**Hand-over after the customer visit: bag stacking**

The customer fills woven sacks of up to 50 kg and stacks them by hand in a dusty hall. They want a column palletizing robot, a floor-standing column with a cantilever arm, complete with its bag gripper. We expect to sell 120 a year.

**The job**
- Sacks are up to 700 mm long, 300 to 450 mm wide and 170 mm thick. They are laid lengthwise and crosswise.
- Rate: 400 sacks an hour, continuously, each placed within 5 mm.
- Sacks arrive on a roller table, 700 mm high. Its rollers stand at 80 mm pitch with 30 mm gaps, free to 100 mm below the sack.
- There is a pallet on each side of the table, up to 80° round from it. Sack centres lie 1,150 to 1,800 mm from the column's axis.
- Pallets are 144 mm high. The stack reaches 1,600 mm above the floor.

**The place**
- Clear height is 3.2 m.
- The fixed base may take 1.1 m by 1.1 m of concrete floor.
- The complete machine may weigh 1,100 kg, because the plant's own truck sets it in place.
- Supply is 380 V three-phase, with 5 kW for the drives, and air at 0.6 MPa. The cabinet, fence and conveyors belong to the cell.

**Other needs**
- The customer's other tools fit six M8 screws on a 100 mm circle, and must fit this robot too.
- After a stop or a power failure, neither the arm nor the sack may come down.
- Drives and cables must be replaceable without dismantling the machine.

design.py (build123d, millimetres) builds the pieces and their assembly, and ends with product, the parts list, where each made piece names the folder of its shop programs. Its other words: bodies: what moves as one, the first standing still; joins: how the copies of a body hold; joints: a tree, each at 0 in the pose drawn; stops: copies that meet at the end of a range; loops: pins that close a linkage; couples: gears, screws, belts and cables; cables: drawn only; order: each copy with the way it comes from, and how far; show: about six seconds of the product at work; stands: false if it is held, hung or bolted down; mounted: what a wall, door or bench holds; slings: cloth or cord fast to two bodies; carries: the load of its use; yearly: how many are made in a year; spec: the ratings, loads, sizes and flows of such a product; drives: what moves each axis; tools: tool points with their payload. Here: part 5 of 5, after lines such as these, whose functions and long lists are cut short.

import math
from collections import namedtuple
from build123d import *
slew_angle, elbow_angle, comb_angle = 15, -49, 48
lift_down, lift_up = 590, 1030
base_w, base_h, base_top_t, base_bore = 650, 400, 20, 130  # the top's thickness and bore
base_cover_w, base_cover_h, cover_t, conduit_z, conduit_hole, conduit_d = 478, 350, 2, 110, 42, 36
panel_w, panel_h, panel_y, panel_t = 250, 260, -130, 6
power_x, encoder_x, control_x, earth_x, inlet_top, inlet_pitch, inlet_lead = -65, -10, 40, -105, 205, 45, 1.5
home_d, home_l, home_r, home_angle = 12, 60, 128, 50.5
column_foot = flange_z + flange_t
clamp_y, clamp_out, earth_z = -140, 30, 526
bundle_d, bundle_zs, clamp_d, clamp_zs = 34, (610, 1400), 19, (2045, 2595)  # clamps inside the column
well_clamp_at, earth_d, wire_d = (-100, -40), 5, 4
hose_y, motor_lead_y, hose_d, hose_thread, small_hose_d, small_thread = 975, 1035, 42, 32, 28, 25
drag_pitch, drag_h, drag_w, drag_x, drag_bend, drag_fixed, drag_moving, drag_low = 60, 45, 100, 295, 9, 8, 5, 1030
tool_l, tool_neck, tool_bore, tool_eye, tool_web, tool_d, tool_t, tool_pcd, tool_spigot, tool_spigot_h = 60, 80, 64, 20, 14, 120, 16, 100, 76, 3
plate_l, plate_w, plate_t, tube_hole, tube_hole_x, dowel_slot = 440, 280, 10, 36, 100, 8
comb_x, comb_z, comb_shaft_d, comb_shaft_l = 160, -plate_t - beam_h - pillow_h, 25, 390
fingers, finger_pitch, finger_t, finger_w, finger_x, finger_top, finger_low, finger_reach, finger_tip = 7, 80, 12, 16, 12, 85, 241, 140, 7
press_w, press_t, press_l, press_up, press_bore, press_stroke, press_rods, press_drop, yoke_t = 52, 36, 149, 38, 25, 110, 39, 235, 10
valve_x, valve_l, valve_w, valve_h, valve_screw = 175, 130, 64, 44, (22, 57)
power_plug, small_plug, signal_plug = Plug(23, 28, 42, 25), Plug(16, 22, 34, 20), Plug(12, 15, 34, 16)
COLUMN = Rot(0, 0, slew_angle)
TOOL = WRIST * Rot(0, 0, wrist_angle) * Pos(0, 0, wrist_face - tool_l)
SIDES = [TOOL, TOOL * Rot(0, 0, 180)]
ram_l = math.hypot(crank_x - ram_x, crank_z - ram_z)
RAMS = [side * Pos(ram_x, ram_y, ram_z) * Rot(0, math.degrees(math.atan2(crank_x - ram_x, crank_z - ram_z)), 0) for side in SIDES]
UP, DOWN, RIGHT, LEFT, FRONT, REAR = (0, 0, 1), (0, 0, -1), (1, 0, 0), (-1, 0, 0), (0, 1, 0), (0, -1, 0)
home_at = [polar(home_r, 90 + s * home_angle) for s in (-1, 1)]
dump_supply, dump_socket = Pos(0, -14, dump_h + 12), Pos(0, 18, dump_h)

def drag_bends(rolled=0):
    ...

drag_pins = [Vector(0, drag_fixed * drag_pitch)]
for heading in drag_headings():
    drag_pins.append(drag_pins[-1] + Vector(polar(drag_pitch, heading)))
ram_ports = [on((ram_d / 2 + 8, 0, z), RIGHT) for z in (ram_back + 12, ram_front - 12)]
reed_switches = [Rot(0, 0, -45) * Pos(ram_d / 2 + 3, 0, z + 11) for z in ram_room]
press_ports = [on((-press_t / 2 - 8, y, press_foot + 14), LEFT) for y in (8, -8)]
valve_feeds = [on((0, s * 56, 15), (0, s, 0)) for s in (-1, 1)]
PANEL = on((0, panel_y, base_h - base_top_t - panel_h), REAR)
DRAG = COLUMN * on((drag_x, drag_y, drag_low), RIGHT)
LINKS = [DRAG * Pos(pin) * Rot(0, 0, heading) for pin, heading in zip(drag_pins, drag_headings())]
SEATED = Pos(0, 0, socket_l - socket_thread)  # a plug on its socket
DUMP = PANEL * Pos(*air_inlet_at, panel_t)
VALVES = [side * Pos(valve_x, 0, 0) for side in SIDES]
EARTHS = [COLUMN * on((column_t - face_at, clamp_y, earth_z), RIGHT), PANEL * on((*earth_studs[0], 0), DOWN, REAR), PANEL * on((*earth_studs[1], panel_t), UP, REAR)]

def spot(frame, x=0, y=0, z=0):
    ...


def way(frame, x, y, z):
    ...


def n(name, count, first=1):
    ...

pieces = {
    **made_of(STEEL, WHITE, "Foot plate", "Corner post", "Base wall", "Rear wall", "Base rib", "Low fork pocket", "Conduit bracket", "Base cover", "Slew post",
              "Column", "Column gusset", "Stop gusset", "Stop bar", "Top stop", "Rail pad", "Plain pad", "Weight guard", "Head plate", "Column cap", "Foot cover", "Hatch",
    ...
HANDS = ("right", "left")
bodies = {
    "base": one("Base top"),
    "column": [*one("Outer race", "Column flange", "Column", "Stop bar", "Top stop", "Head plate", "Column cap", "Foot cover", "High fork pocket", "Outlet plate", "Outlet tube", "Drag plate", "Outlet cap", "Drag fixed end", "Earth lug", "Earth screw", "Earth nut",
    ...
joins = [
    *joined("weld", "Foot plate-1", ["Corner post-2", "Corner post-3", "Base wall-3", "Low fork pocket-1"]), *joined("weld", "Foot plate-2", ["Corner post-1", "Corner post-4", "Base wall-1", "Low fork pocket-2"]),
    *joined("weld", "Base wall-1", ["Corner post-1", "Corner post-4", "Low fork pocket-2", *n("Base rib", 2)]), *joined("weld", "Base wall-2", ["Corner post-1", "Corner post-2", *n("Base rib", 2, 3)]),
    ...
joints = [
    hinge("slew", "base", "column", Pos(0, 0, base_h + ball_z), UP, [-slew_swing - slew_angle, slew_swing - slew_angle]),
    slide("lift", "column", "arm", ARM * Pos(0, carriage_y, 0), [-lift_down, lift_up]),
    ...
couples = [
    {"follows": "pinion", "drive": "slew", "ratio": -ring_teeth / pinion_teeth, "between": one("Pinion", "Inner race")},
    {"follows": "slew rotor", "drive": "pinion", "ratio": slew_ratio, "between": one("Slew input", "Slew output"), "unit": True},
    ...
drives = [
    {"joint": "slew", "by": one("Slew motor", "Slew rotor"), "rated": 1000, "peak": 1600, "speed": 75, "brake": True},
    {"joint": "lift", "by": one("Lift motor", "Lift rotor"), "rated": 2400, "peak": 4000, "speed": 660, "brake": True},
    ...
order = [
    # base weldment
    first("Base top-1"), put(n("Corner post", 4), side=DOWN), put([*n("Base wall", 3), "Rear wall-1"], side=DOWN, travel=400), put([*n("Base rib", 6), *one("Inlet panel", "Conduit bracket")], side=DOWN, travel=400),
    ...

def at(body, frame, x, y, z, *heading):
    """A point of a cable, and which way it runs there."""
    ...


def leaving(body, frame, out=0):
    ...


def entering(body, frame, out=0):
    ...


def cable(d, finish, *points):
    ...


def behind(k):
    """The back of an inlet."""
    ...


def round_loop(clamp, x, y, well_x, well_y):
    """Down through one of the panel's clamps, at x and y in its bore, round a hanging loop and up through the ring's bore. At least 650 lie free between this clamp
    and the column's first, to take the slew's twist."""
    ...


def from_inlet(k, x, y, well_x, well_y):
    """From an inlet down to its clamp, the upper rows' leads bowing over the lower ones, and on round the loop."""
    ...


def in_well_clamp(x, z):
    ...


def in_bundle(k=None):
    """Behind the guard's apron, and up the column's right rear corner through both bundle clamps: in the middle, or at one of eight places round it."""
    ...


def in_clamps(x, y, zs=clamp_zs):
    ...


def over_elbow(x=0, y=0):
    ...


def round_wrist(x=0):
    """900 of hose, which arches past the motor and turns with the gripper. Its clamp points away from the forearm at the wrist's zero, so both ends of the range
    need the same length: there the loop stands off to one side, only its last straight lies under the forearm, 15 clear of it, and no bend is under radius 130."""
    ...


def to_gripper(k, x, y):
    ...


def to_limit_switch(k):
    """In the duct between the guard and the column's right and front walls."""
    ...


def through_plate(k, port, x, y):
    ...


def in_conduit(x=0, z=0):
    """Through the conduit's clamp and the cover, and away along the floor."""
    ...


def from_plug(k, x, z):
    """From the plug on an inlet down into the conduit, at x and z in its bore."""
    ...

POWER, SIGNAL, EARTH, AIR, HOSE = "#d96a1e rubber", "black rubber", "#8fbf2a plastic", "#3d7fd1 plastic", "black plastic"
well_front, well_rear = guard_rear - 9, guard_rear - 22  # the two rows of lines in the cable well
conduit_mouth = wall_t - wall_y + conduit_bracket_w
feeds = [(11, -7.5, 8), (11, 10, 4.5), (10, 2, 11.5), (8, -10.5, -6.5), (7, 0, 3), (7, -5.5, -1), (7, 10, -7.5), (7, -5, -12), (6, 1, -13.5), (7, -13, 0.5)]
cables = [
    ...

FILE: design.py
    cable(10, AIR, at("base", DUMP, 0, 0, -18, *DOWN), at("base", PANEL, 55, 105, -60, -1, -1, 0), *round_loop(1, 6.5, -3, 6, well_front), *to_gripper(2, -4, -4), at("gripper", TOOL, 30, 60, 27, *RIGHT), at("gripper", TOOL, valve_x - 35, 92, 18, *RIGHT),
          entering("gripper", VALVES[0] * valve_feeds[1])),
    cable(wire_d, SIGNAL, *from_inlet(8, 1, 2, 37, well_front + 2), at("column", COLUMN, 80, -34, column_foot + 18, 1, -0.3, 0), at("column", COLUMN, 146, -90, column_foot + 12, *REAR),
          *in_clamps(0, 0, (earth_z - 16, earth_z + 6)), at("column", COLUMN, 162, -95, column_foot + 90, 0, 1, 1), *to_limit_switch(0)),
    cable(wire_d, SIGNAL, *from_inlet(8, -1.5, -1, 22, well_rear), *in_bundle(7), *in_clamps(6.5, -3, clamp_zs[:1]), *to_limit_switch(1)),
    *[cable(wire_d, SIGNAL, behind(8), at("base", Location(), 0.75 * x, -20, 295, x - control_x, 120, -20), at("base", Location(), x, y, base_h - home_l - 8, *UP)) for x, y in home_at],
    cable(earth_d, EARTH, at("base", EARTHS[1], 22, 0, 3.7, *RIGHT), *round_loop(0, -9.5, -2.5, -23, well_rear), *in_well_clamp(-4.5, -4.5), at("column", EARTHS[0], 22, 0, 3.7, *LEFT)),
    cable(hose_d, HOSE, *over_elbow()), cable(small_hose_d, HOSE, *round_wrist()),
    cable(8, AIR, leaving("gripper", VALVES[0] * valve_feeds[0]), at("gripper", TOOL, valve_x - 40, -96, 16, *LEFT), at("gripper", TOOL, 40 - valve_x, -96, 16, *LEFT), entering("gripper", VALVES[1] * valve_feeds[1])),
    cable(6, SIGNAL, at("gripper", TOOL, valve_x + 18, -48, 34, *REAR), at("gripper", TOOL, 130, -82, 34, *LEFT), at("gripper", TOOL, -120, -82, 34, *LEFT), at("gripper", TOOL, 15 - valve_x, -49, 34, *FRONT)),
    *[line for k, hand in enumerate(HANDS) for line in (
        cable(6, AIR, *through_plate(k, 3, 0, 10), at("gripper", SIDES[k], 100, 28, -80, 0, 0.4, -1), at("gripper", SIDES[k], 66, 60, -116, -1, 0.5, 0), entering(f"{hand} barrel", RAMS[k] * ram_ports[1])),
        cable(6, AIR, *through_plate(k, 2, 6, 3), at("gripper", SIDES[k], 45, 36, -114, -1, 0.3, -0.1), at("gripper", SIDES[k], -36, 62, -116, -1, 0.3, 0), entering(f"{hand} barrel", RAMS[k] * ram_ports[0])),
        *[cable(3, SIGNAL, at("gripper", SIDES[k], valve_x - 26, y, 32, *LEFT), at("gripper", SIDES[k], tube_hole_x - 9, y, -plate_t, *DOWN), at("gripper", SIDES[k], 65, 36 + 2 * y, -82, -1, 0.2, -0.1),
                entering(f"{hand} barrel", RAMS[k] * reed)) for y, reed in zip((-2, 2), reed_switches)])],
    *[cable(6, AIR, *through_plate(1, port, x, y), entering("gripper", TOOL * press_ports[port])) for port, x, y in ((0, -2, -10), (1, 7, -5))],
    *[cable(d, SIGNAL, *from_plug(k, x, z)) for k, (d, x, z) in enumerate(feeds)],
    cable(earth_d, EARTH, at("base", EARTHS[2], 22, 0, 3.7, *RIGHT), at("base", Location(), earth_x / 2, panel_y - 70, conduit_z - 20, 1, -1, 0), *in_conduit(6.5, -12.5)),
    cable(10, AIR, leaving("base", DUMP * dump_supply), at("base", Location(), 50, conduit_mouth + 40, 190, -0.8, 0, -1), *in_conduit(1.5, -5.5)),
    cable(5, SIGNAL, leaving("base", DUMP * dump_socket * SEATED, signal_plug.length), at("base", Location(), 60, conduit_mouth + 24, 200, -0.5, 0, -1), *in_conduit(13.5, -3)),
    cable(conduit_d, "grey plastic", *in_conduit()),
]


def lifting(start, end, seconds):
    step = 1 if end > start else -1
    return [{"move": {"lift": 2 * drag_pitch * rolled, **{f"link {k + 1}": now - drawn for k, (now, drawn) in enumerate(zip(drag_bends(rolled), drag_bends())) if 0 < k < len(LINKS) - 1}},
             "seconds": seconds / abs(end - start), "steady": True} for rolled in range(start + step, end + step, step)]


def combs(angle, presser):
    return {"move": {"right comb": angle, "left comb": angle, "presser": presser}, "seconds": 0.4}


show = [combs(0, press_stroke), *lifting(0, -2, 0.5), combs(comb_angle, 60), *lifting(-2, 5, 1.4), {"move": {"slew": -92, "elbow": 85, "wrist": -83}, "seconds": 1.7},
        *lifting(5, 3, 0.5), combs(0, 0), *lifting(3, 4, 0.25), {"move": {"slew": 0, "elbow": 0, "wrist": 0}, "seconds": 1.5}, *lifting(4, 0, 0.8)]

product = {
    "name": "Column palletizer",
    "yearly": 120,
    "pieces": pieces,
    "bodies": bodies,
    "joins": joins,
    "joints": joints,
    "stops": [{"joint": "lift", "at": -lift_down, "between": ["Buffer shelf-1", "Buffer-1"]}, {"joint": "lift", "at": lift_up, "between": ["Carriage shelf-1", "Buffer-3"]}],
    "loops": [{"between": [f"{hand} rod", f"{hand} comb"], "at": spot(RAMS[k], z=ram_l), "axis": way(RAMS[k], *FRONT)} for k, hand in enumerate(HANDS)]
    + [{"between": [f"link {len(LINKS)}", "arm"], "at": spot(DRAG, *drag_pins[-1]), "axis": way(DRAG, *UP)}],
    "couples": couples,
    "drives": drives,
    "tools": [{"on": "Gripper plate-1", "at": spot(TOOL, z=comb_z - finger_low + 80), "payload_kg": 50}],
    "slings": [["Bellows-1", "column", "arm"]],
    "cables": cables,
    "order": order,
    "carries": [{"on": n("Finger", 2 * fingers), "newtons": 500}],
    "stands": False,
    "mounted": [*n("Foot plate", 2), *n("Floor stud", 8)],
    "show": show,
    "spec": {"size": [None, None, 2920], "grams": 935000, "volts": 380, "watts": 5000, "mates": [["Tool flange-1", f"PCD {tool_pcd}"]]},
}
